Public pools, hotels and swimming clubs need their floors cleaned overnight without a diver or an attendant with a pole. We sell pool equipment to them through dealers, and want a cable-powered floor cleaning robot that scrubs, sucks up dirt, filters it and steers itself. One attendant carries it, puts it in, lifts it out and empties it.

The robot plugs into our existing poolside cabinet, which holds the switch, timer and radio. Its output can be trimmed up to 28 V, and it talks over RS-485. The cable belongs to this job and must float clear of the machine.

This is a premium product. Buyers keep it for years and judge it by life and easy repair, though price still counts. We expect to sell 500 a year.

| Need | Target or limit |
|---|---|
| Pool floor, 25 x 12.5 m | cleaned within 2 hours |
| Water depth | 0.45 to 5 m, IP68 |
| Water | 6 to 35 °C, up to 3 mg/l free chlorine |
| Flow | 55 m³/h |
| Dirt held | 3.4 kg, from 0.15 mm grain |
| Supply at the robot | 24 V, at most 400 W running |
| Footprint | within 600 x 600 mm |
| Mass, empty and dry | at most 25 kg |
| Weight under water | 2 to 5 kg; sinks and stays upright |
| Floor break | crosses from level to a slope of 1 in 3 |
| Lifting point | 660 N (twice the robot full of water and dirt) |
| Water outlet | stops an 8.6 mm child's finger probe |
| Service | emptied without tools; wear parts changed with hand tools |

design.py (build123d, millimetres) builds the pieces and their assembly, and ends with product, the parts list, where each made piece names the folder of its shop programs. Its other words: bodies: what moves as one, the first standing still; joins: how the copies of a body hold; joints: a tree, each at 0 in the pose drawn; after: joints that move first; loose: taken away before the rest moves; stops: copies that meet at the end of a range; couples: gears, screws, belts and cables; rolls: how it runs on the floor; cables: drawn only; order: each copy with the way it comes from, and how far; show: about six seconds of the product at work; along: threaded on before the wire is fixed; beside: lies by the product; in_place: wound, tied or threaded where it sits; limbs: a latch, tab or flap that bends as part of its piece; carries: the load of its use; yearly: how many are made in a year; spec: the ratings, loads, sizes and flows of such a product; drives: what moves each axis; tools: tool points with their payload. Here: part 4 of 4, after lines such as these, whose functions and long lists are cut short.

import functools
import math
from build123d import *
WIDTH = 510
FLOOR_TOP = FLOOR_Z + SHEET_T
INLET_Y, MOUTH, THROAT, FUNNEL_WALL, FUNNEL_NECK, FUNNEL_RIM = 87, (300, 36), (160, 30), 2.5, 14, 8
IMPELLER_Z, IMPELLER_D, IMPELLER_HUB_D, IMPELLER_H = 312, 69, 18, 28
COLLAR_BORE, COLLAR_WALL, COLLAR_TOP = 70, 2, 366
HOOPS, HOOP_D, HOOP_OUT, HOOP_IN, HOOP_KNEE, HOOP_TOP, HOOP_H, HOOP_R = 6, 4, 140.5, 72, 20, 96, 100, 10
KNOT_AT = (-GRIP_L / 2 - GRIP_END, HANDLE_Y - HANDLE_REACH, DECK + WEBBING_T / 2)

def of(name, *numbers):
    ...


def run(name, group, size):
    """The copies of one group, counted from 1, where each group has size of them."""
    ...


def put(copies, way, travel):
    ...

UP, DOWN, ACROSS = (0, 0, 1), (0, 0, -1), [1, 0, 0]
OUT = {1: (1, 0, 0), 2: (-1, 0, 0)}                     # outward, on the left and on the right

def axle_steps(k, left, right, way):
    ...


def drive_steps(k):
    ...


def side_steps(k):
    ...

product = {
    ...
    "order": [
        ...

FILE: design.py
        put(["Cable socket-1"], UP, 25), put(of("Socket screw", 1, 2), UP, 30), put(["Socket nut-1"], DOWN, 25), put(run("Drain valve", 1, 4), DOWN, 15),
        {"group": "control", "steps": [{"put": ["Control case-1"]}, put(["Supply gland-1", *of("Lead socket", 1, 2)], OUT[2], 20), put(of("Lead socket", 3, 4), OUT[1], 20), put(["Control board-1"], UP, 40), put(run("Board screw", 1, 4), UP, 40)]},
        {"group": "pump motor", "steps": [{"put": ["Pump motor-1", "Pump rotor-1"]}, put(["Pump shaft-1"], UP, 30), put(["Set screw-1"], OUT[1], 15)]},
        {"group": "foot", "steps": [{"put": ["Pump foot-1"]}, put(["Pump O-ring-1"], UP, 20), put(["Case O-ring-1"], DOWN, 20)]},
        {"group": "pump unit", "steps": [
            {"put": ["Pump head-1"]}, put(["Pump O-ring-2"], DOWN, 20), put(["@pump motor"], DOWN, 90), put(run("Pump motor screw", 1, 4), UP, 70), put(["Lip seal-3"], UP, 65), put(["Lip seal-4"], UP, 65),
            put(["Pump can-1"], DOWN, 115), {"put": ["Pump gap filler-1"], "in_place": "poured"}, put(["@foot"], DOWN, 30), put(run("Tie rod", 3, 4), UP, 130), put(run("Rod washer", 3, 4), UP, 30), put(run("Rod nut", 3, 4), UP, 30)]},
        put(["@pump unit"], UP, 30), put(["@control"], DOWN, 130), put(run("Case screw", 1, 4), UP, 140), put(["Socket back shell-1"], DOWN, 25),
        put(["Impeller-1"], UP, 25), put(["Impeller screw-1"], UP, 25), put(["Outlet collar-1"], UP, 90), put(run("Collar screw", 1, 4), UP, 110),
        *drive_steps(1), *drive_steps(2),
        put(of("Infrared detector", 1, 2), DOWN, 20), put(run("Detector screw", 1, 4), UP, 20), put(of("Lead clip", 1, 2), DOWN, 20), put(of("Lead clip screw", 1, 2), DOWN, 20),
        put(of("Lead plug", 1, 2), OUT[2], 15), put(of("Lead plug", 3, 4), OUT[1], 15),
        {"group": "suction box", "steps": [
            {"put": ["Suction floor-1"]}, put(run("Funnel stud", 1, 4), DOWN, 20), put(of("Suction lip", 1, 2), UP, 30), put(of("Suction funnel", 1, 2), UP, 20),
            put(run("Funnel washer", 1, 4), UP, 20), put(run("Funnel nut", 1, 4), UP, 20), put(run("Trim float", 1, 4), UP, 130)]},
        put(["@suction box"], DOWN, 150), *[put(run("Cheek screw", k + 2, 2), OUT[k], 20) for k in OUT],
        {"group": "handle", "steps": [{"put": ["Handle webbing-1"]}, put(["Handle-1"], (0, -1, 0), 20)]},      # moulded on
        put(["@handle"], UP, 20), put(of("Handle bush", 1, 2), UP, 20), put(of("Handle bolt", 1, 2), UP, 25), put(of("Handle nut", 1, 2), DOWN, 20),
        *axle_steps(1, 1, 4, (0, -1, 0)), *axle_steps(2, 2, 3, (0, 1, 0)),
        *side_steps(1), *side_steps(2),
        put(["Dome base-1"], UP, 225), put(run("Base screw", 1, 4), UP, 30),
        {"group": "bag", "steps": [{"put": ["Filter bag-1"]}, put(["Bag top-1"], UP, 20), put(["Bag neck-1"], UP, 110), {"put": ["Hem elastic-1"], "in_place": "threaded"}]},       # sewn on
        {"group": "filter holder", "steps": [
            {"put": ["Filter plate-1"]}, put(run("Flap stud", 1, 6), DOWN, 15), put(of("Filter pin", 1, 2), DOWN, 10), put(["Pump screen-1"], UP, 20),
            put(run("Filter hoop", 1, HOOPS), UP, 30), put(of("Inlet gasket", 1, 2), DOWN, 20), put(of("Inlet flap", 1, 2), UP, 20), put(of("Flap bar", 1, 2), UP, 20), put(run("Flap nut", 1, 6), UP, 15),
            put(["Neck clamp-1"], UP, 145), put(["@bag"], UP, 145)]},
        put(["@filter holder"], UP, 220),
        {"group": "cover", "steps": [
            {"put": ["Dome-1"]}, {"put": ["Dome foam-1"], "in_place": "poured"}, put(["Fill plug-1"], UP, 30), put(["Dome seal-1"], DOWN, 20), put(["Crown ring-1"], DOWN, 180),
            put(["Crown seal-1"], UP, 30), put(["Crown plate-1"], UP, 50), put(run("Crown screw", 1, 4), UP, 50)]},
        put(run("Clip stop", 1, 4), UP, 20), put(of("Wave washer", 1, 2), UP, 30), put(["@cover"], UP, 225),
        put(of("Dome clip", 1, 2), UP, 55), put(of("Clip sleeve", 1, 2), UP, 55), put(of("Clip screw", 1, 2), UP, 55),
        put(["Cable plug-1"], UP, 25), put(["Cable boot-1"], UP, 20), {"put": ["Line knot-1"], "in_place": "tied"}, put(["Line float-1"], UP, 20),
    ],
    "show": [
        {"move": {"pump": 720, "rear flap": 50, "front flap": 50}, "seconds": 0.8},
        {"move": {"left drive": 900, "right drive": 900, "pump": 3600}, "seconds": 2.4, "steady": True},
        {"move": {"left drive": 0, "right drive": 0, "pump": 6480}, "seconds": 2.4, "steady": True},
        {"move": {"pump": 7200, "rear flap": 0, "front flap": 0}, "seconds": 0.8},
    ],
    "beside": ["Line float-1"],
    "carries": [{"on": ["Filter plate-1"], "newtons": 34}],
    "spec": {"size": [WIDTH, None, COLLAR_TOP], "grams": 22500, "volts": 24, "watts": 400, "ip": 68, "depth_m": 5, "celsius": [6, 35],
             "loads": [{"on": "Handle webbing-1", "newtons": 660, "way": [0, -1, 0], "at": [0, *KNOT_AT[1:]]}],      # twice the weight of the robot, full of water and dirt
             "flows": [{"of": "water", "bar": 0.15, "in": [0, -INLET_Y, FLOOR_TOP + 5], "out": [IMPELLER_D / 2 - 4, 0, COLLAR_TOP - 15], "open": {"rear flap": 50, "front flap": 50}}]},
}
